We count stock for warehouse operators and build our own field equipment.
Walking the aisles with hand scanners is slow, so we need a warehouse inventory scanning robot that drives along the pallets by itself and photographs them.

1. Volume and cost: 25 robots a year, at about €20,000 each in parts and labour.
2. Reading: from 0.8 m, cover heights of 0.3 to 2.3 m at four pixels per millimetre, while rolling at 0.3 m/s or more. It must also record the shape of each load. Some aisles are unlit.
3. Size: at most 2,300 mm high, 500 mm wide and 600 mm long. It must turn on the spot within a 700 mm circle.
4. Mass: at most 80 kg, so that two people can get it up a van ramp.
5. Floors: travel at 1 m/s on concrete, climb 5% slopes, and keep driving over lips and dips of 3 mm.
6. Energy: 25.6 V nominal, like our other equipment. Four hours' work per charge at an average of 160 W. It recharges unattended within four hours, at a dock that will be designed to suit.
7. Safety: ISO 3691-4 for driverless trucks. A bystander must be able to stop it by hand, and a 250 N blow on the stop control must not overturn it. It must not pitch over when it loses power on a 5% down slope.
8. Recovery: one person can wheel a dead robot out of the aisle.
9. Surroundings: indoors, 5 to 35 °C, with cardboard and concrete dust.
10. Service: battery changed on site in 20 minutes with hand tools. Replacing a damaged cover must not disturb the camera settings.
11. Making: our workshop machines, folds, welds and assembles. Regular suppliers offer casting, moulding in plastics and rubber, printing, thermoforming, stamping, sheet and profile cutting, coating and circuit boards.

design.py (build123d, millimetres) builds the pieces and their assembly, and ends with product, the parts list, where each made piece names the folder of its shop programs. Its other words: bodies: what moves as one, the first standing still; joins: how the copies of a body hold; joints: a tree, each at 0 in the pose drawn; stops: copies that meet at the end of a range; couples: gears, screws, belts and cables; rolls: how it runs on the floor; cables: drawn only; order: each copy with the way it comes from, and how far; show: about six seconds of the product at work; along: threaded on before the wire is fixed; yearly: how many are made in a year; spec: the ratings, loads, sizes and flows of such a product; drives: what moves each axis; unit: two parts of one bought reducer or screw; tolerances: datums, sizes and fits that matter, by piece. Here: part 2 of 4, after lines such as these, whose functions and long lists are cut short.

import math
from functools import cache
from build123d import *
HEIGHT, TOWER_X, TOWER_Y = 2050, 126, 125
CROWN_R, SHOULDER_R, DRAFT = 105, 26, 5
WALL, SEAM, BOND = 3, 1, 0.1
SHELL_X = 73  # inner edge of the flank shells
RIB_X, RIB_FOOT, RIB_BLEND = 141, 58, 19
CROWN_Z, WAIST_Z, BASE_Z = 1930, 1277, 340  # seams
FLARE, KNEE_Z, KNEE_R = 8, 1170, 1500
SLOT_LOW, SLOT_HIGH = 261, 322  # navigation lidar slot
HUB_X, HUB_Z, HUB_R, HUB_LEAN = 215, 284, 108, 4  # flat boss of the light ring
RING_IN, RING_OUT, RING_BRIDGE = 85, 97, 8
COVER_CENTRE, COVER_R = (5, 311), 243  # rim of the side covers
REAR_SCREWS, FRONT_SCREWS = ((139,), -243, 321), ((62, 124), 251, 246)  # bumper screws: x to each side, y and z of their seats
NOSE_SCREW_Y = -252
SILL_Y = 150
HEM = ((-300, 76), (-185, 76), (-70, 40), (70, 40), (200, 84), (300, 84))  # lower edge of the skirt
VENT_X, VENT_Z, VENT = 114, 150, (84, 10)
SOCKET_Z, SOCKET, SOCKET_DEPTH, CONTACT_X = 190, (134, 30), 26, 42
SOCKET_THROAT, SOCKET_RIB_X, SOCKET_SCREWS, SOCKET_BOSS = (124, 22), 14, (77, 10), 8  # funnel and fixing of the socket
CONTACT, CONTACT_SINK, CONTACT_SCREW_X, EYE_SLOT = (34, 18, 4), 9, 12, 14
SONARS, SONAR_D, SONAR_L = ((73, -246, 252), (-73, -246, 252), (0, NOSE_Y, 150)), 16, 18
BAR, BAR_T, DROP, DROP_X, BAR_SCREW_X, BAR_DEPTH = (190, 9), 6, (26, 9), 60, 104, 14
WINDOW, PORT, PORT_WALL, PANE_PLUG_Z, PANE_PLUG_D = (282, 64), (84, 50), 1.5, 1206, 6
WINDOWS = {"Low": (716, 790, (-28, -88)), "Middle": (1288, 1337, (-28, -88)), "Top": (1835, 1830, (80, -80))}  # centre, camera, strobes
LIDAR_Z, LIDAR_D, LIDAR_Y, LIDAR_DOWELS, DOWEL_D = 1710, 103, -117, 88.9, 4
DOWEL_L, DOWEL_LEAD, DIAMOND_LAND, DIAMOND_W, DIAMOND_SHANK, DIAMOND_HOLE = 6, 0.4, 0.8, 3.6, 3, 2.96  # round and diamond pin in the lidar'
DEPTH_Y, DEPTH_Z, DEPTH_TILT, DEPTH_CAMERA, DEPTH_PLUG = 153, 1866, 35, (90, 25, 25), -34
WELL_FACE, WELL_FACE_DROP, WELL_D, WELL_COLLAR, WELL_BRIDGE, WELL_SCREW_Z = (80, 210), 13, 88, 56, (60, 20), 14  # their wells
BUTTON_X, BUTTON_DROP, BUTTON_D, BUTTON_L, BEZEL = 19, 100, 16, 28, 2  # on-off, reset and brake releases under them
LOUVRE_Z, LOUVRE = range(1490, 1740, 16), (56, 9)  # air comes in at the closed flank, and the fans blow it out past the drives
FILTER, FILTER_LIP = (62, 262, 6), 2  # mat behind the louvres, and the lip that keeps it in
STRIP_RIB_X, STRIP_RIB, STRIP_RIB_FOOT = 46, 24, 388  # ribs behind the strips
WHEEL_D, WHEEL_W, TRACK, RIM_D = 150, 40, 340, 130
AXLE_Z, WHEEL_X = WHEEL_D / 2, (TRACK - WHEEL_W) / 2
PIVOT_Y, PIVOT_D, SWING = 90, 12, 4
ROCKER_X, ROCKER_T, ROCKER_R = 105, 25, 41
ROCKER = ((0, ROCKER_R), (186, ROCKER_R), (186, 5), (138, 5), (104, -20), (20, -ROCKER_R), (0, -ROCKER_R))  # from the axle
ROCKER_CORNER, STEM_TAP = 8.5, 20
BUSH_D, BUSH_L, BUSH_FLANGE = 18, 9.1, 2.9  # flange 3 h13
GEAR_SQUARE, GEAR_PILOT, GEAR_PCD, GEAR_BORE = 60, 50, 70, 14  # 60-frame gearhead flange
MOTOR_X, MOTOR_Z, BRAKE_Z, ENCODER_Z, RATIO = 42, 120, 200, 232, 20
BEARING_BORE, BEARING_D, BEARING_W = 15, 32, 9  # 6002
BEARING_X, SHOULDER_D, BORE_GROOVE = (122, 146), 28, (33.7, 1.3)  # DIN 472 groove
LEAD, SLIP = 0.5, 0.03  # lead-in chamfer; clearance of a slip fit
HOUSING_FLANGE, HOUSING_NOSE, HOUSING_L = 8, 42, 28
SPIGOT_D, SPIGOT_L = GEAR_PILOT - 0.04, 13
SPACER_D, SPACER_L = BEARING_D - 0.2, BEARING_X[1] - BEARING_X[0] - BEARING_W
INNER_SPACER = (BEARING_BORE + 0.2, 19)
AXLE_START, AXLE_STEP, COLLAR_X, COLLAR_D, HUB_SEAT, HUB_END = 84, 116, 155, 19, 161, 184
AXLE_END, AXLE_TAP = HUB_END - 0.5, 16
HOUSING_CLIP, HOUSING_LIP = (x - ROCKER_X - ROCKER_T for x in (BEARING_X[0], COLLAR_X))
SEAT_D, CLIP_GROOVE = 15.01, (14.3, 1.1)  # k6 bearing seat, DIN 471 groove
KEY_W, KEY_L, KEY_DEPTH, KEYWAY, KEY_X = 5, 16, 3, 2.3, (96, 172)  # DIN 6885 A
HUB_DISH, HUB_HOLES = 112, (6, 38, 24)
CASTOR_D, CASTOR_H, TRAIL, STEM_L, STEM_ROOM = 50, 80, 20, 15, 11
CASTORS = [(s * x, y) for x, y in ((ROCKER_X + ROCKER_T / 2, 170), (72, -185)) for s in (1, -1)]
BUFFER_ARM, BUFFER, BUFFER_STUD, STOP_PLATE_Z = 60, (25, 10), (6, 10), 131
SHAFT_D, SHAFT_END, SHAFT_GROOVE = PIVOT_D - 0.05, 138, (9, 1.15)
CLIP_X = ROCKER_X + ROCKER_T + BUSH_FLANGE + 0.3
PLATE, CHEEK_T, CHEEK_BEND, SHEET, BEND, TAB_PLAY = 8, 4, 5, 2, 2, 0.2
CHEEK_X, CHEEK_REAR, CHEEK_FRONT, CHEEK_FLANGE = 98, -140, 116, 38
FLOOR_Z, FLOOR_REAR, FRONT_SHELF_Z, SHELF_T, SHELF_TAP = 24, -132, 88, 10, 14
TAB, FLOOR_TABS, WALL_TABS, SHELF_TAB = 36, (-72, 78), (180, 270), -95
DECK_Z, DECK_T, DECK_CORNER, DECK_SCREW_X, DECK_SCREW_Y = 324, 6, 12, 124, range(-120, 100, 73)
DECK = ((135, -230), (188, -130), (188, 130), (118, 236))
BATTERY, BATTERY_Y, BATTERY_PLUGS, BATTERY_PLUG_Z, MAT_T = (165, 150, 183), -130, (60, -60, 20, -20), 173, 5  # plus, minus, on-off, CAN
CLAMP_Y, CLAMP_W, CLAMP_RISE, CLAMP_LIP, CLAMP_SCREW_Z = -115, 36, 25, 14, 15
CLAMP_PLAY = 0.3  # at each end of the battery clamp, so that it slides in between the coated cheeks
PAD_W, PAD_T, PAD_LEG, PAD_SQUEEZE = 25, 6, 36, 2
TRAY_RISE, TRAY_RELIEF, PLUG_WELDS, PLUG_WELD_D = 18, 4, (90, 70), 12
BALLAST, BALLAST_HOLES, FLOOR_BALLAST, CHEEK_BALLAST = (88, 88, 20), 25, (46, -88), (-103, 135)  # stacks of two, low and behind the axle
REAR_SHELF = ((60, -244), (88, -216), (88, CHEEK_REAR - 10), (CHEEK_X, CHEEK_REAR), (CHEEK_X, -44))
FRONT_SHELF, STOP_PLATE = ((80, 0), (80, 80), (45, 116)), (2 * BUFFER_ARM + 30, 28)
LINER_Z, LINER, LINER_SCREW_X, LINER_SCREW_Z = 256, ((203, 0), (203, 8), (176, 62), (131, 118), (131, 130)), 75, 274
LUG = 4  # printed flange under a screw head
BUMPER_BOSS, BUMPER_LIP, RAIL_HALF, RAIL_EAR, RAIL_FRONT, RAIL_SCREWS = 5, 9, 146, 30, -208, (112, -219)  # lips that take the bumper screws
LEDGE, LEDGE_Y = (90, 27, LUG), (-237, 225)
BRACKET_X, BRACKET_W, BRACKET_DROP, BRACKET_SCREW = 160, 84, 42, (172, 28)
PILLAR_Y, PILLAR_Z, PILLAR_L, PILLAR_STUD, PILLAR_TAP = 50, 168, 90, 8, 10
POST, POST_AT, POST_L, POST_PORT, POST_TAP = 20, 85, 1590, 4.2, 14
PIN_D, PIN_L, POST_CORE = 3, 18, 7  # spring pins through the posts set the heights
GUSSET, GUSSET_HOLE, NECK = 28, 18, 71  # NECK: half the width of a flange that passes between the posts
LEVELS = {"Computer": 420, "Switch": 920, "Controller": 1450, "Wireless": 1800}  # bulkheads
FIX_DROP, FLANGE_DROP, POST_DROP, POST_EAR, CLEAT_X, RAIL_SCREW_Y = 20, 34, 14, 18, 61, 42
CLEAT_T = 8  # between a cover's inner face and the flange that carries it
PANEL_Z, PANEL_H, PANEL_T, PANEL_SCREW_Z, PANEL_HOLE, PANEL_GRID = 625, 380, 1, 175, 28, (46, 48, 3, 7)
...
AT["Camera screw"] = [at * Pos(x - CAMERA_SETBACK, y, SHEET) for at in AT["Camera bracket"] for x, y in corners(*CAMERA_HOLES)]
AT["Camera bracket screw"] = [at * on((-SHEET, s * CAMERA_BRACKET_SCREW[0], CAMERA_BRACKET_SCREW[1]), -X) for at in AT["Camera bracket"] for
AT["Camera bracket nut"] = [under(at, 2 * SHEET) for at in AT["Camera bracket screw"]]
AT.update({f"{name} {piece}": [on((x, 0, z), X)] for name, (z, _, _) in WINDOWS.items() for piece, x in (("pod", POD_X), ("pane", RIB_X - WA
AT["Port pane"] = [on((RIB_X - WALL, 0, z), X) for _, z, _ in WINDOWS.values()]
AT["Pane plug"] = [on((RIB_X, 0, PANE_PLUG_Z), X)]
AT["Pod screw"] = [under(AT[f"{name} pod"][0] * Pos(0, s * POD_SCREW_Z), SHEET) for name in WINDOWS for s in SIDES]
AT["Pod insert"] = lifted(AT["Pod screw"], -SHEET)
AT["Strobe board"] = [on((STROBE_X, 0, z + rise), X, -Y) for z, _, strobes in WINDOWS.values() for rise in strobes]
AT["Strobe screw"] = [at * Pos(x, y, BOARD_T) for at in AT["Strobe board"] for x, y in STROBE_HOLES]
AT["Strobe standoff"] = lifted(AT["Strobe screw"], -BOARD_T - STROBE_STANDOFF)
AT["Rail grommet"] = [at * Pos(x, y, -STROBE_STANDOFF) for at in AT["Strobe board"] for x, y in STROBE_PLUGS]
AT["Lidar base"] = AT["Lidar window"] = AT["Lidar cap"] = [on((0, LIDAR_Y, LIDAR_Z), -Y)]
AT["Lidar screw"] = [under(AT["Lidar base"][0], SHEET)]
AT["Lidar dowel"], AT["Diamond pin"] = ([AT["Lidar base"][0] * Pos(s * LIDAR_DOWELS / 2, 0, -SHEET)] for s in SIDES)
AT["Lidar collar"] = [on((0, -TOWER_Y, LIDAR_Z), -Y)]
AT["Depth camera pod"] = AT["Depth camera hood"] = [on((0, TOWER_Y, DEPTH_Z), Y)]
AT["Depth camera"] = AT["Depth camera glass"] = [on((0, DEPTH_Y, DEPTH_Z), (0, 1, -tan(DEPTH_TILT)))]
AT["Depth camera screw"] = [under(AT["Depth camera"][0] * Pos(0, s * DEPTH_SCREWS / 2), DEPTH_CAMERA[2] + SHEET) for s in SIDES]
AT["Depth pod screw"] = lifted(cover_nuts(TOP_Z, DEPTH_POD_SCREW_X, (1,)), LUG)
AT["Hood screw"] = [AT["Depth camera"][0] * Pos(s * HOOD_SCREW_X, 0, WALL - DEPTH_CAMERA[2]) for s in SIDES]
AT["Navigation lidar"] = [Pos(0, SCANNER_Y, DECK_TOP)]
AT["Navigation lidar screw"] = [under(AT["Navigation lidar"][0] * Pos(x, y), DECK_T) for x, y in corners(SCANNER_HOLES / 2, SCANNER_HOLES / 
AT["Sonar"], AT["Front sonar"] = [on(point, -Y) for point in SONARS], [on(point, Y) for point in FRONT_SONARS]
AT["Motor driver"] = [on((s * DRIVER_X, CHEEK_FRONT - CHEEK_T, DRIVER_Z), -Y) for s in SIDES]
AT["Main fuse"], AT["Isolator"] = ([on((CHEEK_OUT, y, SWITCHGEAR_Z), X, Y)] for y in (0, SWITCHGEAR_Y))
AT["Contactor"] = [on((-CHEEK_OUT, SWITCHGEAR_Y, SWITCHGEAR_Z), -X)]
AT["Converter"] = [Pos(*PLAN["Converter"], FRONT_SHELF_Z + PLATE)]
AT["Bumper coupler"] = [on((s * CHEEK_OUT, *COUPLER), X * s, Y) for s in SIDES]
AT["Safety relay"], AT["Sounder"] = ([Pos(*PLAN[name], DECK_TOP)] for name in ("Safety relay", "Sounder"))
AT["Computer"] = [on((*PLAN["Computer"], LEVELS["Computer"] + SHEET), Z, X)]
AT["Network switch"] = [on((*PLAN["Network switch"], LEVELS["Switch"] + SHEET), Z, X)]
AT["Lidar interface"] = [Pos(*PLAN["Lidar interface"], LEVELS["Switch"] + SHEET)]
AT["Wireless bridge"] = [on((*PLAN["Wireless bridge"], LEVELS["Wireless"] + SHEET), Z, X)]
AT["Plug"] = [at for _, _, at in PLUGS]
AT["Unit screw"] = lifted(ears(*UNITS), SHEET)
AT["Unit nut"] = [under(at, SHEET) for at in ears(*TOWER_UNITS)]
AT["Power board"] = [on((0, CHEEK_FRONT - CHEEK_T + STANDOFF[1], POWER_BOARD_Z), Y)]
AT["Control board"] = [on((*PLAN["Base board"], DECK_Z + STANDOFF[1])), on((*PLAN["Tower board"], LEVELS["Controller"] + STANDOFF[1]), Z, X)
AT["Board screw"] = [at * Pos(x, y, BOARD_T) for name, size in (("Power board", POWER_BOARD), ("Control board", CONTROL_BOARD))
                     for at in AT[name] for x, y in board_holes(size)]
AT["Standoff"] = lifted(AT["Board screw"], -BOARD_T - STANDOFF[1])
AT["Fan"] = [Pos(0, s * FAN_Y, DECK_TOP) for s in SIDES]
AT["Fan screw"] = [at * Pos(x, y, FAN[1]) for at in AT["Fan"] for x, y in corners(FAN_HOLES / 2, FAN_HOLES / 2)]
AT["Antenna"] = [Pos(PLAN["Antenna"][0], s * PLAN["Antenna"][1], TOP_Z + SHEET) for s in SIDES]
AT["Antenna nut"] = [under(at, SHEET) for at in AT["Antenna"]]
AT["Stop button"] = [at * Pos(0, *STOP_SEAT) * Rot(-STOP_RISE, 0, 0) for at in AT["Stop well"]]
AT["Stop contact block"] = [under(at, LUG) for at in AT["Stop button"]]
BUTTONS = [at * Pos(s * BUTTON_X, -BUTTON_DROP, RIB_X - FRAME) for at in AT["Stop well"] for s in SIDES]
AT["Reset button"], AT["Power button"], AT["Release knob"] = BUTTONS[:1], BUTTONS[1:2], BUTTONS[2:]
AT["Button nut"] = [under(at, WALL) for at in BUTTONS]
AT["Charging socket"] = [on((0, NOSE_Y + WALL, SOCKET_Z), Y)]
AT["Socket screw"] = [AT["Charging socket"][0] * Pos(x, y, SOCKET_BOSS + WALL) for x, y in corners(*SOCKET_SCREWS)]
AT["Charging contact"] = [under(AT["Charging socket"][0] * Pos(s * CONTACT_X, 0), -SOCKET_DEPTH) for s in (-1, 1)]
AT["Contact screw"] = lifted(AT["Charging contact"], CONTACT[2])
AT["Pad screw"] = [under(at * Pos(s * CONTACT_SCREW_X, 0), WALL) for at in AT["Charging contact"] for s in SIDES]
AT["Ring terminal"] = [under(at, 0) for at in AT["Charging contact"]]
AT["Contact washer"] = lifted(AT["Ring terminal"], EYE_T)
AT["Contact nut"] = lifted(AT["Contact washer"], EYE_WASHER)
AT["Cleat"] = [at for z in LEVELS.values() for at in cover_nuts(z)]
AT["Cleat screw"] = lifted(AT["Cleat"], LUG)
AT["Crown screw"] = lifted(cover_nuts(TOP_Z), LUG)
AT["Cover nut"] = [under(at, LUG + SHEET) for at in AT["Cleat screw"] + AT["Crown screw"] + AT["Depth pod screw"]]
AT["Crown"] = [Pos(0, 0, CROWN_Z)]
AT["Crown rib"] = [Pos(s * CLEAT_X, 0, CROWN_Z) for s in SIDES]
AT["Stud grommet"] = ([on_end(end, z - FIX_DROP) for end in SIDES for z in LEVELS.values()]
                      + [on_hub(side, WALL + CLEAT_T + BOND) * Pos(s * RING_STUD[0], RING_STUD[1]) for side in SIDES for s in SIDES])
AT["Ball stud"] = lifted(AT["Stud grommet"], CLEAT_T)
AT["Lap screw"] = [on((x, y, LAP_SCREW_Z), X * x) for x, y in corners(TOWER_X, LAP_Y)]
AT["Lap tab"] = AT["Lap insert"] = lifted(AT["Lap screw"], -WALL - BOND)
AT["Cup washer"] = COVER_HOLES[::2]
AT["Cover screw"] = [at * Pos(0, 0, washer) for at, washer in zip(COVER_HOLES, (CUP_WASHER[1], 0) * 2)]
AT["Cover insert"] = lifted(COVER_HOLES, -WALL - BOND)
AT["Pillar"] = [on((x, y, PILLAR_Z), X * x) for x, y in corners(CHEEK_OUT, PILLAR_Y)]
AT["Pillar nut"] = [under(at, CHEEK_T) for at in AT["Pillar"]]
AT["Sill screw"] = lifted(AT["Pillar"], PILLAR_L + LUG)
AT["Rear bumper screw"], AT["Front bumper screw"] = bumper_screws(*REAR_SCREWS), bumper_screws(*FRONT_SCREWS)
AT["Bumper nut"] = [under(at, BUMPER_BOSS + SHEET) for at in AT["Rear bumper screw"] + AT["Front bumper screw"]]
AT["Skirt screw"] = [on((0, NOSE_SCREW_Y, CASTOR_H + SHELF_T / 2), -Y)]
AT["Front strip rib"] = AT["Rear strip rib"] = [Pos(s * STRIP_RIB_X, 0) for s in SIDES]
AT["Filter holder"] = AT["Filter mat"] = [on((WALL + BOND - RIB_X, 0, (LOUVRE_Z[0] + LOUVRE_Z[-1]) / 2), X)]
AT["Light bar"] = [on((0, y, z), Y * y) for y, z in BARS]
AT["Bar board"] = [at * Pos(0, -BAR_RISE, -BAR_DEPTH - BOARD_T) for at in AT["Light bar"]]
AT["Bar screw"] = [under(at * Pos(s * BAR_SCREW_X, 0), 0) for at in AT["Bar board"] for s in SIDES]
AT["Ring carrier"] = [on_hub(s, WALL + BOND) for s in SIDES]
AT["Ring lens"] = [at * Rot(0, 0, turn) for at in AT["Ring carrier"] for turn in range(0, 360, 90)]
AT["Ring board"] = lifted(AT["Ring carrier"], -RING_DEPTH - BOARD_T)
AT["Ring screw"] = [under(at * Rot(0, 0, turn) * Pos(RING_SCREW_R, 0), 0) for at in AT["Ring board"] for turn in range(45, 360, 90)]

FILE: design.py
def strip_section(end, depth, thickness, foot, head):
    """The section of a strip, or of what lies depth behind it."""
    y, knee = TOWER_Y - depth - thickness / 2, KNEE_Z - (depth + thickness / 2) * tan(FLARE / 2)
    return folded(Plane.YZ, thickness, KNEE_R + depth, (end * (y + (knee - foot) * tan(FLARE)), foot), (end * y, knee), (end * y, head))


def strip(end, foot):
    """A black end strip, bent hot at the knee."""
    with BuildPart() as part:
        extrude(strip_section(end, 0, WALL, foot, CROWN_Z - SEAM), SHELL_X - SEAM, both=True)
    return part.part


def strip_rib(end, head, *seats):
    """Cemented on edge behind a strip; its notches bear on the bulkheads' flanges"""
    flanges = [on_end(end, z - FLANGE_DROP / 2) for z in LEVELS.values()]
    with BuildPart() as part:
        extrude(strip_section(end, WALL, STRIP_RIB, STRIP_RIB_FOOT, head), WALL / 2, both=True)
        with BuildSketch(*(at * Rot(0, 90, 0) for at in lifted([*flanges, *seats], TAB_PLAY))):
            RectangleRounded(2 * STRIP_RIB, FLANGE_DROP + 12, 4, align=(Align.MIN, Align.CENTER))
        extrude(amount=WALL, both=True, mode=Mode.SUBTRACT)
    return part.part


def make_front_strip_rib():
    return strip_rib(1, LEVELS["Wireless"])


def make_rear_strip_rib():
    """It ends on the lower edge of the lidar's bracket."""
    edge = LIDAR_Z - HAT_W / 2
    return strip_rib(-1, edge + 8, on((0, LIDAR_Y, edge + FLANGE_DROP / 2), -Y))


def make_front_strip():
    with BuildPart() as part:
        add(strip(1, SLOT_HIGH))
        extrude(AT["Depth camera pod"][0] * pod_outline(0.5), 2 * WALL, both=True, mode=Mode.SUBTRACT)
    return part.part


def make_rear_strip():
    with BuildPart() as part:
        add(strip(-1, BASE_Z + SEAM))
        extrude(AT["Lidar collar"][0] * lidar_keyhole(0), 2 * WALL, both=True, mode=Mode.SUBTRACT)
    return part.part


def arch(depth, thickness, foot):
    """The section of the crown, or of what lies depth under it."""
    y, top = TOWER_Y - depth - thickness / 2, HEIGHT - CROWN_Z - depth - thickness / 2
    return folded(Plane.YZ, thickness, CROWN_R - depth - thickness, (-y, foot), (-y, top), (y, top), (y, foot))


def make_crown():
    with BuildPart() as part:
        extrude(arch(0, WALL, 0), SHELL_X - SEAM, both=True)
    return part.part


def make_crown_rib():
    """Bonded into the crown; its legs are screwed to the top plate behind the strips"""
    with BuildPart() as part:
        extrude(arch(WALL, CLEAT_T, TOP_Z - FIX_DROP - 10 - CROWN_Z), 8, both=True)
        add(holes("Crown rib", M4, AT["Crown screw"]), mode=Mode.SUBTRACT)
        add(holes("Crown rib", 9, lifted(AT["Crown screw"], 4), 4), mode=Mode.SUBTRACT)
    return part.part


def make_cleat():
    """Bonded inside a shell's edge; the strip hides its screw"""
    edge, reach = SHELL_X - CLEAT_X, 20
    with BuildPart() as part:
        with BuildSketch(Plane.XZ):
            Polygon((-9, 0), (edge + reach, 0), (edge + reach, CLEAT_T - BOND - reach * tan(DRAFT)), (edge - SEAM, CLEAT_T), (-9, CLEAT_T), align=None)
        extrude(amount=12, both=True)
        chamfer(part.edges().filter_by(Axis.Y).group_by(Axis.X)[0], 1)
        Cylinder(M4 / 2, CLEAT_T, align=UP, mode=Mode.SUBTRACT)
        with Locations((0, 0, LUG)):
            Cylinder(4.5, CLEAT_T, align=UP, mode=Mode.SUBTRACT)
    return part.part


def make_lap_tab():
    """Bonded into the lower shell; takes the upper shell's screw"""
    with BuildPart() as part:
        with Locations((0, -14)):
            Box(18, 46, CLEAT_T, align=DOWN)
        chamfer(part.edges().filter_by(Axis.Y).group_by(Axis.Z)[-1], 1)
        Cylinder(INSERT[0] / 2, CLEAT_T, align=DOWN, mode=Mode.SUBTRACT)
    return part.part


def skirt(y0, y1, top):
    """The right half of the black skirt between y0 and y1."""
    with BuildPart() as part:
        add(skirt_body(0))
        with BuildSketch(Plane.YZ):
            Polygon(*HEM, (300, top), (-300, top), align=None)
            with Locations(((y0 + y1) / 2, 0)):
                Rectangle(y1 - y0, 1000, mode=Mode.INTERSECT)
            with Locations(COVER_CENTRE):
                Circle(COVER_R + SEAM, mode=Mode.SUBTRACT)
        extrude(amount=300, dir=X, mode=Mode.INTERSECT)
        add(skirt_body(WALL), mode=Mode.SUBTRACT)
    return part.part


def bumper(half, bar, screws, sonars, ledge):
    """A bumper from its right half, with seats for light bar, screws and rangers, and a ledge that slides under the chassis"""
    with BuildPart() as part:
        add(half)
        mirror(about=Plane.YZ)
        extrude(bar * Pos(0, 0, -2) * bar_outline(2.5), -6)
        with Locations([bar * Pos(s * BAR_SCREW_X, -BAR_RISE, -2) for s in SIDES]):
            Cylinder(4, BAR_DEPTH - 2, align=DOWN)
        with Locations(lifted(screws, -1)):
            Cylinder(6, BUMPER_BOSS - 1, align=DOWN)
        with Locations(lifted(sonars, -2)):
            Cylinder(SONAR_D / 2 + 2.5, 12, align=DOWN)
        with Locations((0, *ledge)):
            Box(*LEDGE, align=DOWN)
        extrude(bar * bar_outline(0.2), BAR_T, both=True, mode=Mode.SUBTRACT)
        extrude(bar * bar_outline(-1.5), 10, both=True, mode=Mode.SUBTRACT)
        for d, places, depth in ((PILOT, AT["Bar screw"], 11), (M4, screws, 8), (8.5, lifted(screws, 2), 2), (SONAR_D + 0.3, sonars, 16)):
            add(holes(None, d, places, depth), mode=Mode.SUBTRACT)
    return part.part


def make_rear_bumper():
    boss, shelf = AT["Cover insert"][0], REAR_SHELF[0][1]
    with BuildPart() as half:
        add(skirt(-300, -SILL_Y, BASE_Z - SEAM))
        with Locations((0, -240, BASE_Z - SEAM)):
            Box(143, 10, WALL, align=(Align.MIN, Align.MIN, Align.MAX))  # lip under the tower
        with BuildSketch(Plane.XZ.offset(SILL_Y + 10)):
            with Locations((VENT_X, VENT_Z)):
                SlotOverall(*VENT, rotation=90)
        extrude(amount=100, mode=Mode.SUBTRACT)
        with Locations(boss):  # arm for the side cover's screw
            Cylinder(6, 14, align=DOWN)
        tip = (boss * Pos(0, 0, -10)).position
        with BuildSketch(Plane.XY.offset(tip.Z)):
            Polygon((tip.X + 3, tip.Y), (tip.X - 3, tip.Y + 2), (140.5, -228), (140.5, -240), (147, -240), align=None)
        extrude(amount=4, both=True)
        with Locations(boss):
            Cylinder(INSERT[0] / 2, 9, align=DOWN, mode=Mode.SUBTRACT)
    with BuildPart() as part:
        add(bumper(half.part, AT["Light bar"][0], AT["Rear bumper screw"], AT["Sonar"], (LEDGE_Y[0], CASTOR_H)))
        with BuildSketch(Plane.YZ):  # block that bears on the shelf's edge and takes the dock's push
            Polygon((shelf, CASTOR_H - LUG), (NOSE_SCREW_Y + 2, CASTOR_H - LUG), (NOSE_SCREW_Y - 13, CASTOR_H + SHELF_T + LUG), (shelf, CASTOR_H + SHELF_T + LUG), align=None)
        extrude(amount=12, both=True)
        add(holes(None, M5, AT["Skirt screw"]) + holes(None, 11, lifted(AT["Skirt screw"], 10), 10), mode=Mode.SUBTRACT)
        with Locations(lifted(AT["Socket screw"], -WALL)):
            Cylinder(4, SOCKET_BOSS + 1, align=DOWN)
            Cylinder(PILOT / 2, SOCKET_BOSS, align=DOWN, mode=Mode.SUBTRACT)
        for out in (-1, WALL + 1):  # the socket's mouth is chamfered
            with BuildSketch(AT["Charging socket"][0] * Pos(0, 0, -out)):
                RectangleRounded(SOCKET[0] + 2 * out, SOCKET[1] + 2 * out, 4 + out)
        loft(mode=Mode.SUBTRACT)
    return part.part


def make_front_bumper():
    return bumper(skirt(SILL_Y, 300, SLOT_LOW), AT["Light bar"][1], AT["Front bumper screw"], AT["Front sonar"], (LEDGE_Y[1], FRONT_SHELF_Z))


@cache
def make_right_sill():
    """The skirt beside a wheel; its web rises behind the side cover to two pillars"""
    web, boss = CHEEK_OUT + PILLAR_L, AT["Cover insert"][1]
    with BuildPart() as part:
        add(skirt(SEAM - SILL_Y, SILL_Y - SEAM, SLOT_LOW))
        with BuildSketch(Plane.YZ.offset(web)) as outline:
            Polygon(*symmetric([(32, 48), (PILLAR_Y + 12, PILLAR_Z - 8), (PILLAR_Y + 12, PILLAR_Z + 10)]), align=None)
            Polygon(*symmetric([(20, 76), (31, 122)]), align=None, mode=Mode.SUBTRACT)
            fillet(outline.vertices(), 6)
        extrude(amount=LUG, dir=X)
        with Locations((web, 0, 57)):
            Box(5, 56, 14, align=(Align.MIN, Align.CENTER, Align.CENTER))
        with Locations(boss):
            Cylinder(6, 8, align=DOWN)
        add(holes(None, INSERT[0], [boss]) + holes(None, M5, AT["Sill screw"][:2]), mode=Mode.SUBTRACT)
    return part.part


def make_left_sill():
    with BuildPart() as part:
        mirror(make_right_sill(), about=Plane.YZ)
    return part.part


def make_light_bar():
    with BuildPart() as part:
        extrude(bar_outline(0), -BAR_T)
    return part.part


def make_ring_lens():
    with BuildPart() as part:
        extrude(ring_arcs(0).faces().sort_by(Axis.Y)[-1], WALL)
    return part.part


def make_ring_carrier():
    """Bonded behind the side cover; carries the lenses and the ring's board"""
    with BuildPart() as part:
        add(turned((RING_BOARD[0], -2), (RING_BOARD[1], -2), (RING_BOARD[1], -0.6), (RING_OUT - 3, 0), (RING_BOARD[0], 0)))
        extrude(ring_arcs(-2), -2, mode=Mode.SUBTRACT)
        with PolarLocations(RING_SCREW_R, 4, 45):
            Cylinder(4, RING_DEPTH, align=DOWN)
            Cylinder(PILOT / 2, RING_DEPTH, align=DOWN, mode=Mode.SUBTRACT)
    return part.part


def lidar_keyhole(grow):
    """Room for the lidar and the cable under it."""
    with BuildSketch() as outline:
        Circle(LIDAR_D / 2 + 1 + grow)
        with Locations((0, -LIDAR_D / 2 - 9)):
            SlotOverall(50 + 2 * grow, 16 + 2 * grow, rotation=90)
    return outline.sketch


def make_lidar_collar():
    with BuildPart() as part:
        add(turned((0, 0), (LIDAR_D / 2 + 9, 0), (LIDAR_D / 2 + 7, 7), (LIDAR_D / 2 + 5, 9), (0, 9)))
        with BuildSketch():
            with Locations((0, -LIDAR_D / 2 - 9)):
                SlotOverall(56, 22, rotation=90)
        extrude(amount=12)
        fillet(part.faces().sort_by(Axis.Z)[-1].edges(), 2.5)
        extrude(lidar_keyhole(0), 8, mode=Mode.SUBTRACT)
        Cylinder(LIDAR_D / 2 + 1, 30, mode=Mode.SUBTRACT)
    return part.part


def pod_outline(grow):
    with BuildSketch() as outline:
        with Locations((0, 7)):
            SlotOverall(DEPTH_POD[0] + 2 * grow, DEPTH_POD[1] + 2 * grow, rotation=90)
    return outline.sketch


def make_depth_camera_pod():
    """A holder that tips the depth camera toward the floor; it stays on the top plate when the hood comes off."""
    face = AT["Depth camera pod"][0].inverse() * AT["Depth camera"][0]
    depth = DEPTH_CAMERA[2]
    with BuildPart() as hollow:
        extrude(pod_outline(-2.5), 60, both=True)
        split(bisect_by=Plane(face).offset(-depth - SHEET), keep=Keep.BOTTOM)
    with BuildPart() as part:
        extrude(pod_outline(0), 60, both=True)
        split(bisect_by=Plane(face).offset(-depth), keep=Keep.BOTTOM)
        add(hollow.part, mode=Mode.SUBTRACT)
        with Locations([face * Pos(s * HOOD_SCREW_X, 0, -depth) for s in SIDES]):
            Cylinder(4, 8, align=DOWN)
        with Locations((0, TOP_Z - FIX_DROP - DEPTH_Z, -WALL - CLEAT_T)):
            Box(2 * DEPTH_POD_SCREW_X + POST_EAR, POST_EAR, CLEAT_T - SEAM / 2, align=UP)
        with Locations((0, TOP_Z - FLANGE_DROP - DEPTH_Z - 2, -WALL - CLEAT_T)):
            Box(100, 100, 100, align=(Align.CENTER, Align.MIN, Align.MAX), mode=Mode.SUBTRACT)
        split(bisect_by=Plane.XY.offset(-22))
        add(holes("Depth camera pod", PILOT, AT["Hood screw"], 10), mode=Mode.SUBTRACT)
        add(holes("Depth camera pod", M3, AT["Depth camera screw"]) + holes("Depth camera pod", M4, AT["Depth pod screw"]), mode=Mode.SUBTRACT)
        add(holes("Depth camera pod", 8, lifted(AT["Depth camera screw"], 20), 20) + holes("Depth camera pod", 9, lifted(AT["Depth pod screw"], 4), 4), mode=Mode.SUBTRACT)
        with Locations(face * Pos(0, DEPTH_PLUG)):
            Cylinder(6, 70, align=DOWN, mode=Mode.SUBTRACT)  # way for the plug
    return part.part


def make_depth_camera_hood():
    """A frame round the depth camera that takes the knocks; it lifts off and leaves the camera on its pod."""
    face = AT["Depth camera hood"][0].inverse() * AT["Depth camera"][0]
    length, width, depth = DEPTH_CAMERA
    with BuildPart() as part:
        extrude(pod_outline(0), 60, both=True)
        split(bisect_by=Plane(face), keep=Keep.BOTTOM)
        fillet(part.faces().sort_by(Axis.Z)[-1].edges(), 5)
        split(bisect_by=Plane(face).offset(-depth))
        split(bisect_by=Plane.XY.offset(-22))
        with BuildSketch(face):
            SlotOverall(length + 0.6, width + 0.6, rotation=90)
        extrude(amount=2 * depth, both=True, mode=Mode.SUBTRACT)
        add(holes("Depth camera hood", M3, AT["Hood screw"]) + holes("Depth camera hood", 6, lifted(AT["Hood screw"], 20), 20), mode=Mode.SUBTRACT)
    return part.part


def port_outline(grow):
    with BuildSketch() as outline:
        SlotOverall(PORT[0] + 2 * grow, PORT[1] + 2 * grow, rotation=90)
    return outline.sketch


def window_outline(name, grow=0):
    """A window with its camera port."""
    z, camera, _ = WINDOWS[name]
    with BuildSketch() as outline:
        SlotOverall(WINDOW[0] + 2 * grow, WINDOW[1] + 2 * grow, rotation=90)
        with Locations((0, camera - z)):
            add(port_outline(-grow), mode=Mode.SUBTRACT)
    return outline.sketch


def pane(name):
    with BuildPart() as part:
        extrude(window_outline(name), WALL)
        add(holes(f"{name} pane", PANE_PLUG_D, AT["Pane plug"]), mode=Mode.SUBTRACT)
    return part.part


def make_port_pane():
    """A clear pane, bonded all round in the pod's collar, shuts dust out of a camera port."""
    with BuildPart() as part:
        extrude(port_outline(-PORT_WALL - TAB_PLAY), WALL)
    return part.part


def pod(name):
    """A hood behind a window: it screens the lens from the strobes, and lifts off over their boards"""
    piece, height = f"{name} pod", RIB_X - WALL - POD_X
    k = list(WINDOWS).index(name)
    boards = [AT[piece][0].inverse() * at for at in AT["Strobe board"][2 * k:2 * k + 2]]
    port = AT[piece][0].inverse() * AT["Port pane"][k]
    with BuildPart() as part:
        extrude(window_outline(name), height)
        extrude(window_outline(name, -2), height, mode=Mode.SUBTRACT)
        extrude(port * port_outline(1), -2)  # seat and collar of the port's pane
        extrude(port * port_outline(-TAB_PLAY), WALL)
        extrude(port * port_outline(-PORT_WALL), WALL, mode=Mode.SUBTRACT)
        extrude(port * port_outline(-PORT_WALL - 2.5), -2, mode=Mode.SUBTRACT)
        with BuildSketch():
            SlotOverall(*WINDOW, rotation=90)
            with Locations((0, port.position.Y)):
                RectangleRounded(*POD_EAR, 6, align=(Align.MIN, Align.CENTER))
        extrude(amount=2.5)
        with Locations([(0, s * POD_SCREW_Z) for s in SIDES]):
            Cylinder(5.5, 9, align=UP)
            Cylinder(INSERT[0] / 2, 9, align=UP, mode=Mode.SUBTRACT)
        with BuildSketch(*boards):
            RectangleRounded(STROBE[0] + 2 * SEAM, STROBE[1] + 2 * SEAM, 3)
        extrude(amount=-height, mode=Mode.SUBTRACT)
        add(holes(piece, LENS_HOLE, [AT["Lens"][k]]) + holes(piece, 10, AT["Camera bracket nut"][2 * k:2 * k + 2], 3), mode=Mode.SUBTRACT)
    return part.part


def make_low_pane():
    return pane("Low")


def make_middle_pane():
    return pane("Middle")


def make_top_pane():
    return pane("Top")


def make_low_pod():
    return pod("Low")


def make_middle_pod():
    return pod("Middle")


def make_top_pod():
    return pod("Top")


def make_filter_holder():
    """A pocket, bonded behind the louvres, from which the soft mat is drawn upward over a lip"""
    width, length, depth = FILTER
    with BuildPart() as part:
        Box(width + 2 * WALL, length + 2 * WALL, depth + 2, align=UP)
        Box(*FILTER, align=UP, mode=Mode.SUBTRACT)
        with Locations((0, WALL)):
            Box(width, length, depth - FILTER_LIP, align=UP, mode=Mode.SUBTRACT)
        with BuildSketch():
            with GridLocations(0, length / 4, 1, 4):
                RectangleRounded(LOUVRE[0], length / 4 - 5, 4)
        extrude(amount=depth + 2, mode=Mode.SUBTRACT)
    return part.part


def make_filter_mat():
    with BuildPart() as part:
        with BuildSketch():
            RectangleRounded(*FILTER[:2], 2)
        extrude(amount=FILTER[2])
    return part.part


def make_stop_well():
    """A panel on a bridge between two posts. The mushroom stands 36 out of the flank, in a niche as wide as a palm, and is struck downward,
    so that the blow goes into the wheels; 22.3 hole and key notch to IEC 60947-5-1"""
    (width, rib), height = WELL_BRIDGE, RIB_X - FRAME
    seat, face = AT["Stop well"][0].inverse() * AT["Stop button"][0], Pos(0, 0, height)
    with BuildPart() as bowl:
        with Locations(seat * Pos(0, 0, -LUG)):
            Cylinder(WELL_D / 2 + WALL, WELL_D, align=UP)
        extrude(well_outline(0), height, mode=Mode.INTERSECT)
    with BuildPart() as niche:
        with Locations(seat):
            Cylinder(WELL_D / 2, WELL_D, align=UP)
            Box(WELL_FACE[0] - 2 * WALL, 2 * WELL_D, WELL_D, align=UP, mode=Mode.INTERSECT)
    with BuildPart() as collar:
        with Locations(seat):
            Cylinder(WELL_COLLAR / 2, WELL_D, align=DOWN)
        split(bisect_by=Plane.XY.offset(height - WALL))
    with BuildPart() as room:
        with Locations(seat * Pos(0, 0, -LUG)):
            Cylinder(WELL_COLLAR / 2 - WALL, WELL_D, align=DOWN)
        split(bisect_by=Plane.XY.offset(height - WALL - 1))
    with BuildPart() as part:
        Box(2 * FRAME, width, rib, align=UP)
        chamfer(part.edges().filter_by(Axis.Y).group_by(Axis.Z)[-1], rib - 2 * LUG)
        with Locations((0, 0, LUG)):
            Box(2 * FRAME, width - 2 * LUG, rib, align=UP, mode=Mode.SUBTRACT)
        extrude(face * well_outline(0), -CLEAT_T)
        extrude(face * Pos(0, 0, -WALL) * well_outline(-WALL), -CLEAT_T, mode=Mode.SUBTRACT)
        with BuildSketch(*(Plane.YZ.offset(s * (WELL_FACE[0] - WALL) / 2) for s in SIDES)):
            Polygon(*symmetric([(width / 2, 0), (width, height)]), align=None)
        extrude(amount=WALL / 2, both=True)
        add([bowl.part, collar.part])
        add([niche.part, room.part], mode=Mode.SUBTRACT)
        with BuildSketch(seat):
            Circle(22.3 / 2)
            Rectangle(3.2, 13, align=(Align.CENTER, Align.MIN))
        extrude(amount=-LUG, mode=Mode.SUBTRACT)
        add(holes("Stop well", BUTTON_D + 0.3, BUTTONS[:2]) + holes("Stop well", M4, AT["Well screw"][:4]), mode=Mode.SUBTRACT)
    return part.part


def make_charging_socket():
    """Screwed behind the nose. Its funnel and two pointed ribs centre the dock's plug, which floats on springs, from 8 off.
    A slot behind each contact lets the ring terminal lie on the copper, so no plastic is in the clamped joint."""
    floor = SOCKET_DEPTH - 1.5
    with BuildPart() as part:
        with BuildSketch():
            RectangleRounded(SOCKET[0] + 5, SOCKET[1] + 5, 6)
        extrude(amount=SOCKET_DEPTH + WALL)
        with BuildSketch(Plane.XY.offset(SOCKET_BOSS)):
            RectangleRounded(2 * SOCKET_SCREWS[0] + 12, SOCKET[1] + 5, 4)
        extrude(amount=WALL)
        for z, size in ((0, SOCKET), (floor, SOCKET_THROAT)):
            with BuildSketch(Plane.XY.offset(z)):
                RectangleRounded(*size, 4)
        loft(mode=Mode.SUBTRACT)
        with BuildSketch(Plane.XZ):
            with Locations([(s * SOCKET_RIB_X, 0) for s in SIDES]):
                Polygon(*symmetric([(0.5, 8), (2, 14), (2, SOCKET_DEPTH)]), align=None)
        extrude(amount=SOCKET[1] / 2, both=True)
        with Locations([(s * CONTACT_X, 0, SOCKET_DEPTH) for s in SIDES]):
            Box(CONTACT[0] + 0.6, CONTACT[1] + 0.6, 3, align=DOWN, mode=Mode.SUBTRACT)
            with Locations((0, -EYE_SLOT / 2)):
                Box(EYE_SLOT, SOCKET[1], WALL, align=(Align.CENTER, Align.MIN, Align.MIN), mode=Mode.SUBTRACT)
        add(holes("Charging socket", M3, AT["Pad screw"] + AT["Socket screw"], 4), mode=Mode.SUBTRACT)
    return part.part


def make_charging_contact():
    with BuildPart() as part:
        with BuildSketch():
            RectangleRounded(*CONTACT[:2], 2)
        extrude(amount=CONTACT[2])
        with Locations((0, 0, CONTACT[2])):
            CounterSinkHole(M4 / 2, CONTACT_SINK / 2, counter_sink_angle=90)
        with GridLocations(2 * CONTACT_SCREW_X, 0, 2, 1):
            Hole(1.5)  # M3
    return part.part


# ================================================================ chassis
def make_floor_plate():
    with BuildPart() as part:
        with BuildSketch():
            Polygon(*symmetric([(CHEEK_X, FLOOR_REAR), (CHEEK_X, CHEEK_FRONT)]), align=None)
            with Locations([(0, y) for y in FLOOR_TABS]):
                Rectangle(2 * CHEEK_OUT, TAB)
        extrude(amount=PLATE)
        add(holes("Floor plate", M6, AT["Ballast screw"]), mode=Mode.SUBTRACT)
    return part.part

def cheek(side, units):
    piece, middle = "Right cheek" if side > 0 else "Left cheek", CHEEK_T / 2
    with BuildPart() as part:
        section = folded(Plane.XZ.offset(-CHEEK_FRONT), CHEEK_T, CHEEK_BEND, (middle, FLOOR_Z), (middle, DECK_Z - middle), (CHEEK_FLANGE, DECK_Z - middle))
        extrude(section, CHEEK_FRONT - CHEEK_REAR, dir=-Y)
        with BuildSketch(Plane.YZ):
            Polygon((CHEEK_REAR, FLOOR_Z), (FLOOR_REAR, FLOOR_Z), (CHEEK_REAR, CASTOR_H - 6), align=None)
            with Locations((0, FLOOR_Z)):
                RectangleRounded(GEAR_SQUARE + 14, 2 * (MOTOR_Z - FLOOR_Z), 8)  # the gearhead swings in this
            with Locations([(y, FLOOR_Z + PLATE / 2) for y in FLOOR_TABS], (PIVOT_Y, STOP_PLATE_Z + PLATE / 2)):
                Rectangle(TAB + TAB_PLAY, PLATE + TAB_PLAY)
            with Locations((SHELF_TAB, CASTOR_H + SHELF_T / 2)):
                Rectangle(TAB + TAB_PLAY, SHELF_T + TAB_PLAY)
            with Locations([(CHEEK_FRONT - middle, z) for z in WALL_TABS]):
                Rectangle(CHEEK_T + TAB_PLAY, TAB + TAB_PLAY)
            with Locations((PIVOT_Y, AXLE_Z)):
                Circle(PIVOT_D / 2)
        extrude(amount=CHEEK_T, dir=X, mode=Mode.SUBTRACT)
        if side < 0:
            mirror(about=Plane.YZ, mode=Mode.REPLACE)
        for d, places in ((4, ears("Bumper coupler", *units)), (M4, AT["Clamp screw"]), (CLINCH[5][0], AT["Pillar nut"]),
                          (CLINCH[6][0], AT["Deck nut"] + AT["Ballast nut"]), (TIE_HOLE, AT["Lead tie"])):
            add(holes(piece, d, places), mode=Mode.SUBTRACT)
    return part.part


def make_right_cheek():
    return cheek(1, ("Main fuse", "Isolator"))


def make_left_cheek():
    return cheek(-1, ("Contactor",))


def make_rear_shelf():
    with BuildPart() as part:
        with BuildSketch():
            Polygon(*symmetric(REAR_SHELF), align=None)
            with Locations((0, SHELF_TAB)):
                Rectangle(2 * CHEEK_OUT, TAB)
            with Locations(CASTORS[2:]):
                Circle(5, mode=Mode.SUBTRACT)  # M10 for the castors' stems
        extrude(amount=SHELF_T)
        with Locations(on((0, REAR_SHELF[0][1], SHELF_T / 2), -Y)):
            Hole(2.5, SHELF_TAP)  # M5 for the nose's screw
            Hole(2.1, SHELF_TAP + 3)
    return part.part


def make_front_shelf():
    with BuildPart() as part:
        with BuildSketch():
            Polygon(*symmetric(FRONT_SHELF), align=None)
            Rectangle(TAB, 2 * CHEEK_T)
        extrude(amount=PLATE)
        add(holes("Front shelf", 4, ears("Converter")), mode=Mode.SUBTRACT)
    return part.part


def make_front_wall():
    with BuildPart() as part:
        with BuildSketch():
            Polygon(*symmetric([(CHEEK_X, FLOOR_Z + PLATE), (CHEEK_X, DECK_Z - 12)]), align=None)
            with Locations([(0, z) for z in WALL_TABS]):
                Rectangle(2 * CHEEK_OUT, TAB)
            with Locations((0, FRONT_SHELF_Z + PLATE / 2)):
                Rectangle(TAB + TAB_PLAY, PLATE + TAB_PLAY, mode=Mode.SUBTRACT)
            with Locations((0, WALL_HOLE_Z)):
                Circle(GROMMET_HOLE / 2, mode=Mode.SUBTRACT)
        extrude(amount=CHEEK_T)
        add(holes("Front wall", 4, ears("Motor driver") + AT["Liner screw"]) + holes("Front wall", STANDOFF[0], AT["Standoff"][:6]), mode=Mode.SUBTRACT)
    return part.part


def make_stop_plate():
    with BuildPart() as part:
        with BuildSketch() as outline:
            Rectangle(*STOP_PLATE, align=(Align.CENTER, Align.MIN))
            fillet(outline.vertices().group_by(Axis.Y)[-1], 6)
            Rectangle(TAB, 2 * CHEEK_T)
        extrude(amount=PLATE)
        add(holes("Stop plate", BUFFER_STUD[0], AT["Rocker buffer"][:2]), mode=Mode.SUBTRACT)
    return part.part


def make_ballast_plate():
    """Two holes are plain and two tapped M6: turned by a quarter, a plate is the nut of its stack."""
    with BuildPart() as part:
        with BuildSketch():
            RectangleRounded(*BALLAST[:2], 10)
        extrude(amount=BALLAST[2])
        for d, turn in ((M6, 0), (6, 90)):
            with PolarLocations(BALLAST_HOLES, 2, turn):
                Hole(d / 2)
    return part.part


def channel(plane, half, rise):
    """The section of a sheet with both edges folded, half wide outside."""
    x, middle = half - SHEET / 2, SHEET / 2
    return folded(plane, SHEET, BEND, (-x, rise), (-x, middle), (x, middle), (x, rise))


def make_battery_tray():
    x, y = BATTERY[0] / 2, BATTERY[1] / 2
    with BuildPart() as part:
        extrude(channel(Plane.XZ, x + BEND + SHEET, TRAY_RISE), y - TRAY_RELIEF, both=True)
        extrude(channel(Plane.YZ, y + BEND + SHEET, TRAY_RISE), x - TRAY_RELIEF, both=True)
        with GridLocations(*PLUG_WELDS, 2, 2):
            Hole(PLUG_WELD_D / 2)
        with Locations([(x, y - BATTERY_Y) for x, y in CASTORS[2:]]):
            Hole(STEM_ROOM / 2)
    return part.part


def make_battery_mat():
    """Cushions the battery and lifts it clear of the castors' stems."""
    with BuildPart() as part:
        with BuildSketch():
            RectangleRounded(*BATTERY[:2], 8)
            with Locations([(x, y - BATTERY_Y) for x, y in CASTORS[2:]]):
                Circle(STEM_ROOM / 2, mode=Mode.SUBTRACT)
        extrude(amount=MAT_T)
    return part.part


def make_battery_clamp():
    with BuildPart() as part:
        extrude(channel(Plane.XZ, CHEEK_X - CLAMP_PLAY, CLAMP_RISE), CLAMP_W / 2, both=True)
        extrude(channel(Plane.YZ, CLAMP_W / 2 + TRAY_RELIEF + BEND + SHEET, CLAMP_LIP), CHEEK_X - TRAY_RELIEF - BEND - SHEET, both=True)
        add(holes("Battery clamp", CLINCH[4][0], AT["Clamp nut"]), mode=Mode.SUBTRACT)
    return part.part


def make_battery_pad():
    """A saddle whose legs fill the gaps to the cheeks. It is drawn free; the clamp squeezes it by a third."""
    with BuildPart() as part:
        with BuildSketch(Plane.XZ) as outline:
            with Locations((0, PAD_T)):
                Rectangle(2 * CHEEK_X, PAD_LEG, align=(Align.CENTER, Align.MAX))
            Rectangle(BATTERY[0], PAD_LEG, align=(Align.CENTER, Align.MAX), mode=Mode.SUBTRACT)
            chamfer(outline.vertices().group_by(Axis.Y)[0], 3)
        extrude(amount=PAD_W / 2, both=True)
    return part.part


def make_deck():
    tapped = AT["Gusset foot screw"] + AT["Fan screw"] + AT["Bumper rail screw"] + AT["Bracket screw"] + ears("Safety relay", "Sounder")
    with BuildPart() as part:
        with BuildSketch() as outline:
            Polygon(*symmetric(DECK), align=None)
            fillet(outline.vertices(), DECK_CORNER)
            with Locations([(0, s * FAN_Y) for s in SIDES]):
                Circle(FAN[0] / 2 - 3, mode=Mode.SUBTRACT)
            with Locations(list(DECK_HOLES.values())):
                Circle(GROMMET_HOLE / 2, mode=Mode.SUBTRACT)
            with Locations((0, SCANNER_Y)):
                Circle(SCANNER_HEAD[0] / 2 + LEAD, mode=Mode.SUBTRACT)
        extrude(amount=DECK_T)
        for d, places in ((4, tapped), (M6, AT["Deck screw"]), (M5, AT["Post"]), (M3, AT["Navigation lidar screw"]), (STANDOFF[0], AT["Standoff"][6:10])):
            add(holes("Deck", d, places, 35), mode=Mode.SUBTRACT)
    return part.part


def make_bay_liner():
    """Floor and back of the navigation lidar's slot; its front lip takes the front bumper's screws."""
    middle, reach, lip = SHEET / 2, LINER[-1][1] - SHEET / 2, FRONT_SCREWS[2] - BUMPER_LIP - LINER_Z
    with BuildPart() as part:
        extrude(folded(Plane.YZ, SHEET, BEND, (middle, SLOT_HIGH - LINER_Z), (middle, middle), (reach, middle), (reach, lip)), HUB_X, both=True)
        with BuildSketch():
            Polygon(*symmetric(LINER), align=None)
        extrude(amount=100, both=True, mode=Mode.INTERSECT)
        add(holes("Bay liner", M4, AT["Liner screw"]) + holes("Bay liner", CLINCH[4][0], AT["Front bumper screw"]), mode=Mode.SUBTRACT)
    return part.part


def make_bumper_rail():
    """Its two ears hang over the deck's rear edge and take the rear bumper's screws; the battery passes between them."""
    middle, (_, y, z) = SHEET / 2, REAR_SCREWS
    lip = y + BUMPER_BOSS + middle
    with BuildPart() as part:
        extrude(folded(Plane.YZ, SHEET, BEND, (RAIL_FRONT, middle), (lip, middle), (lip, z - BUMPER_LIP - DECK_TOP)), RAIL_HALF, both=True)
        with Locations((0, DECK[0][1])):
            Box(2 * (RAIL_HALF - RAIL_EAR), 100, 100, align=(Align.CENTER, Align.MAX, Align.CENTER), mode=Mode.SUBTRACT)
        add(holes("Bumper rail", M4, AT["Bumper rail screw"]) + holes("Bumper rail", CLINCH[4][0], AT["Rear bumper screw"]), mode=Mode.SUBTRACT)
    return part.part


def make_cover_bracket():
    """Takes the ball studs of a side cover."""
    face, middle = on_hub(1, WALL + CLEAT_T + BOND + SHEET / 2).position, SHEET / 2
    lip = [(face.X + (DECK_TOP + z - face.Z) * tan(HUB_LEAN), z) for z in (middle, -BRACKET_DROP)]
    with BuildPart() as part:
        extrude(folded(Plane.XZ, SHEET, BEND, (BRACKET_X, middle), *lip), BRACKET_W / 2, both=True)
        add(holes("Cover bracket", M4, AT["Bracket screw"][:2]) + holes("Cover bracket", STUD_HOLE, AT["Stud grommet"][8:10]), mode=Mode.SUBTRACT)
    return part.part


# ================================================================ running gear
def rocker_outline():
    with BuildSketch() as outline:
        with BuildLine():
            FilletPolyline(*ROCKER, radius=ROCKER_CORNER)
            ThreePointArc(ROCKER[-1], (-ROCKER_R, 0), ROCKER[0])
        make_face()
    return outline.sketch


def make_rocker():
    """Links a drive wheel to the front castor on its side; the same piece serves both sides."""
    with BuildPart() as part:
        extrude(rocker_outline(), ROCKER_T, dir=Z)
        Hole(GEAR_PILOT / 2)
        with Locations((PIVOT_Y, 0)):
            Hole(BUSH_D / 2)
        chamfer([e for face in part.faces().filter_by(Axis.Z).sort_by(SortBy.AREA)[-2:] for wire in face.inner_wires() for e in wire.edges()], LEAD)
        with PolarLocations(GEAR_PCD / 2, 4, 45):
            Hole(M5 / 2)
        with Locations(on((CASTORS[0][1], CASTOR_H - AXLE_Z, ROCKER_T / 2), -Y)):
            Hole(5, STEM_TAP)  # M10 for the castor's stem
            Hole(4.25)
    return part.part


def make_pivot_shaft():
    r, root, width = SHAFT_D / 2, SHAFT_GROOVE[0] / 2, SHAFT_GROOVE[1]
    with BuildPart() as part:
        add(turned((0, 0), (r, 0), (r, CLIP_X), (root, CLIP_X), (root, CLIP_X + width), (r, CLIP_X + width), (r, SHAFT_END - 1), (r - 1, SHAFT_END), (0, SHAFT_END)))
        mirror(about=Plane.XY)
    return part.part


def make_bearing_housing():
    """z = 0 is the face on the rocker; the bearings go in from that side, against the lip."""
    spigot, tail, lip, bore, nose = SPIGOT_D / 2, -SPIGOT_L, HOUSING_LIP, BEARING_D / 2, HOUSING_NOSE / 2
    with BuildPart() as part:
        add(turned((bore + LEAD, tail), (spigot - LEAD, tail), (spigot, tail + LEAD), (spigot, 0), (ROCKER_R, 0), (ROCKER_R, HOUSING_FLANGE), (nose, HOUSING_FLANGE),
                   (nose, HOUSING_L - 1), (nose - 1, HOUSING_L), (SHOULDER_D / 2, HOUSING_L), (SHOULDER_D / 2, lip), (bore, lip), (bore, tail + LEAD)))
        add(ring(SHOULDER_D, BORE_GROOVE[0], HOUSING_CLIP - BORE_GROOVE[1], HOUSING_CLIP), mode=Mode.SUBTRACT)
        with PolarLocations(GEAR_PCD / 2, 4, 45):
            Hole(M5 / 2)
    return part.part


def spacer(bore, outside):
    with BuildPart() as part:
        Cylinder(outside / 2, SPACER_L, align=UP)
        Hole(bore / 2)
    return part.part


def make_bearing_spacer():
    return spacer(SHOULDER_D, SPACER_D)


def make_inner_spacer():
    """Between the inner rings: the second bearing is pressed home against it, and no force passes through the balls."""
    return spacer(*INNER_SPACER)


def make_axle():
    tail, seat, nose, root = (GEAR_BORE - SLIP) / 2, SEAT_D / 2, (BEARING_BORE - SLIP) / 2, CLIP_GROOVE[0] / 2
    groove, end, tap = BEARING_X[0] - CLIP_GROOVE[1], AXLE_END, AXLE_END - AXLE_TAP
    profile = [(0, AXLE_START), (tail - LEAD, AXLE_START), (tail, AXLE_START + LEAD), (tail, AXLE_STEP), (seat, AXLE_STEP + 1), (seat, groove), (root, groove),
               (root, BEARING_X[0]), (seat, BEARING_X[0]), (seat, COLLAR_X), (COLLAR_D / 2, COLLAR_X), (COLLAR_D / 2, HUB_SEAT), (nose, HUB_SEAT),
               (nose, end - LEAD), (nose - LEAD, end), (3, end), (3, tap), (2.5, tap), (2.5, tap - 4), (0, tap - 5.5)]  # M6
    with BuildPart() as part:
        add(turned(*((r, x - AXLE_START) for r, x in profile)))
        with BuildSketch(*(AT["Axle"][0].inverse() * at for at in AT["Key"][:2])):
            SlotOverall(KEY_L, KEY_W)
        extrude(amount=KEY_W, mode=Mode.SUBTRACT)
    return part.part


def make_wheel_hub():
    bore, dish, rim, back, front = BEARING_BORE / 2, HUB_DISH / 2, RIM_D / 2, HUB_SEAT - WHEEL_X, HUB_END - WHEEL_X
    count, radius, d = HUB_HOLES
    with BuildPart() as part:
        add(turned((bore + LEAD, back), (dish, back), (dish, 0), (rim, 0), (rim, WHEEL_W), (dish, WHEEL_W), (dish, front), (bore, front), (bore, back + LEAD)))
        Box(KEY_W, bore + KEYWAY, WHEEL_W, align=(Align.CENTER, Align.MIN, Align.MIN), mode=Mode.SUBTRACT)
        with PolarLocations(radius, count):
            Hole(d / 2)
    return part.part


def make_tyre():
    with BuildPart() as part:
        Cylinder(WHEEL_D / 2, WHEEL_W, align=UP)
        fillet(part.edges().filter_by(GeomType.CIRCLE), 5)
        Hole(RIM_D / 2)
    return part.part


# ================================================================ tower frame
def post_section():
    """20 x 20 profile with 6 mm slots."""
    with BuildSketch() as section:
        RectangleRounded(POST, POST, 1.5)
        with PolarLocations(0, 4):
            Polygon(*symmetric([(2.4, 3.5), (5.5, 6.6), (5.5, 8.2), (3.1, 8.2), (3.1, 11)]), align=None, mode=Mode.SUBTRACT)
        Circle(POST_PORT / 2, mode=Mode.SUBTRACT)
    return section.sketch


def pin_holes():
    """The cross holes of a post, one at each height where a pin stands."""
    ways = {round(at.position.Z - DECK_TOP, 1): Plane(at).z_dir for at in AT["Level pin"] + AT["Bracket pin"]}
    return [on(Z * z + way * POST_CORE / 2, way) for z, way in sorted(ways.items())]


def make_post():
    with BuildPart() as part:
        extrude(post_section(), POST_L)
        with Locations((0, 0, 0), (0, 0, POST_L)):
            Cylinder(2.5, 2 * POST_TAP, mode=Mode.SUBTRACT)  # M5
        with Locations(pin_holes()):
            Hole(PIN_D / 2, POST)
    return part.part


def cover_flanges(level):
    """The section of a bulkhead from strip to strip, its flanges lying parallel to them."""
    middle = SHEET / 2
    top, foot = ((on_end(1, level + z, WALL + CLEAT_T + middle).position.Y, z) for z in (middle, -FLANGE_DROP))
    return folded(Plane.YZ, SHEET, BEND, *symmetric([foot, top]))


def near(level, *names):
    return [at for name in names for at in AT[name] if abs(at.position.Z - level) < FLANGE_DROP]


def bulkhead(name):
    piece, level = f"{name} bulkhead", LEVELS[name]
    with BuildPart() as part:
        extrude(cover_flanges(level), NECK, both=True)
        extrude(channel(Plane.XZ, FRAME + SHEET, -POST_DROP - POST_EAR / 2), NECK, both=True)
        with Locations([(s * (FRAME + SHEET / 2), 0, -POST_DROP) for s in SIDES]):
            Box(SHEET, 2 * FRAME, POST_EAR)
        for d, names in ((M4, ["Bulkhead screw"]), (CLINCH[4][0], ["Cover nut", "Rail nut", "Unit nut"]), (TIE_HOLE, ["Harness tie"]),
                         (STUD_HOLE, ["Stud grommet"]), (GROMMET_HOLE, ["Bulkhead grommet"]), (STANDOFF[0], ["Standoff"])):
            if near(level, *names):
                add(holes(piece, d, near(level, *names), 4), mode=Mode.SUBTRACT)
    return part.part


def make_computer_bulkhead():
    return bulkhead("Computer")


def make_switch_bulkhead():
    return bulkhead("Switch")


def make_controller_bulkhead():
    return bulkhead("Controller")


def make_wireless_bulkhead():
    return bulkhead("Wireless")


def make_top_plate():
    with BuildPart() as part:
        extrude(cover_flanges(TOP_Z), NECK, both=True)
        with BuildSketch():
            RectangleRounded(2 * FRAME, 2 * FRAME, 4)
        extrude(amount=SHEET)
        for d, places in ((M5, AT["Post head screw"]), (CLINCH[4][0], near(TOP_Z, "Cover nut")), (M6, AT["Antenna"])):
            add(holes("Top plate", d, places, 4), mode=Mode.SUBTRACT)
    return part.part


def make_shear_panel():
    with BuildPart() as part:
        with BuildSketch():
            RectangleRounded(2 * FRAME, PANEL_H, 4)
            with GridLocations(*PANEL_GRID):
                Circle(PANEL_HOLE / 2, mode=Mode.SUBTRACT)
        extrude(amount=PANEL_T)
        add(holes("Shear panel", M4, AT["Panel screw"][:6]), mode=Mode.SUBTRACT)
        for d, places in ((M4, AT["Well screw"][4:]), (M3, AT["Bracket pin"][2:4])):  # the lower stop well stands on the left panel
            add(holes(None, d, [AT["Shear panel"][2].inverse() * at for at in places], PIN_L), mode=Mode.SUBTRACT)
    return part.part


def make_camera_rail():
    """One channel carries all three cameras with their strobes and pods, so that taking off a shell leaves them calibrated."""
    with BuildPart() as part:
        extrude(channel(Plane.XZ, RAIL_W / 2, RAIL_RISE), CAMERA_RAIL[1] - CAMERA_RAIL[0], dir=Y)
        for d, places in ((M4, AT["Rail screw"] + AT["Pod screw"]), (CLINCH[4][0], AT["Camera bracket nut"]), (LENS_HOLE, AT["Lens"]),
                          (RAIL_HOLE, AT["Rail grommet"]), (STANDOFF[0], AT["Strobe standoff"])):
            add(holes("Camera rail", d, places, 35), mode=Mode.SUBTRACT)
    return part.part


def make_camera_bracket():
    """Holds a camera on its side, so that the long side of its field stands upright and overlaps the next camera's"""
    middle, (half, height) = SHEET / 2, CAMERA_BRACKET
    with BuildPart() as part:
        extrude(folded(Plane.XZ, SHEET, BEND, (-CAMERA[1] - SHEET, middle), (-middle, middle), (-middle, height)), half, both=True)
        add(holes("Camera bracket", M3, AT["Camera screw"][:4]) + holes("Camera bracket", M4, AT["Camera bracket screw"][:2]), mode=Mode.SUBTRACT)
    return part.part


def make_lidar_bracket():
    """A hat across the rear posts, with the lidar's 1/4-20 screw hole and the holes of its dowel and diamond pin."""
    middle, top = SHEET / 2, -LIDAR_Y - FRAME - SHEET / 2
    with BuildPart() as part:
        extrude(folded(Plane.XZ, SHEET, BEND, *symmetric([(FRAME, middle), (HAT_X, middle), (HAT_X, top)])), HAT_W / 2, both=True)
        for d, name in ((M4, "Lidar bracket screw"), (6.8, "Lidar screw"), (DOWEL_D, "Lidar dowel"), (DIAMOND_HOLE, "Diamond pin")):
            add(holes("Lidar bracket", d, AT[name]), mode=Mode.SUBTRACT)
    return part.part


# ================================================================ circuit boards
def bare_board(size, screws):
    with BuildPart() as part:
        with BuildSketch():
            RectangleRounded(*size, 2)
            with Locations(list(screws)):
                Circle(BOARD_HOLE / 2, mode=Mode.SUBTRACT)
        extrude(amount=BOARD_T)
    return part.part


def make_power_board():
    return bare_board(POWER_BOARD, board_holes(POWER_BOARD))


def make_control_board():
    return bare_board(CONTROL_BOARD, board_holes(CONTROL_BOARD))


def make_strobe_board():
    return bare_board(STROBE, STROBE_HOLES)


def make_bar_board():
    return bare_board(BAR_BOARD, [(s * BAR_SCREW_X, 0) for s in SIDES])


def make_ring_board():
    with BuildPart() as part:
        add(ring(2 * RING_BOARD[0], 2 * RING_BOARD[1], 0, BOARD_T))
        with PolarLocations(RING_SCREW_R, 4, 45):
            Hole(BOARD_HOLE / 2)
    return part.part


# ================================================================ bought parts
def screw(d, length, head, drive):
    """A screw under the head of that profile, with its hexagon socket."""
    top = head[-1][1]
    with BuildPart() as part:
        add(turned((0, -length), (0.38 * d, -length), (d / 2, 0.12 * d - length), *head, (0, top)))
        with BuildSketch(Plane.XY.offset(top)):
            RegularPolygon(drive / 2, 6, major_radius=False)
        extrude(amount=-0.35 * d, mode=Mode.SUBTRACT)
    return part.part
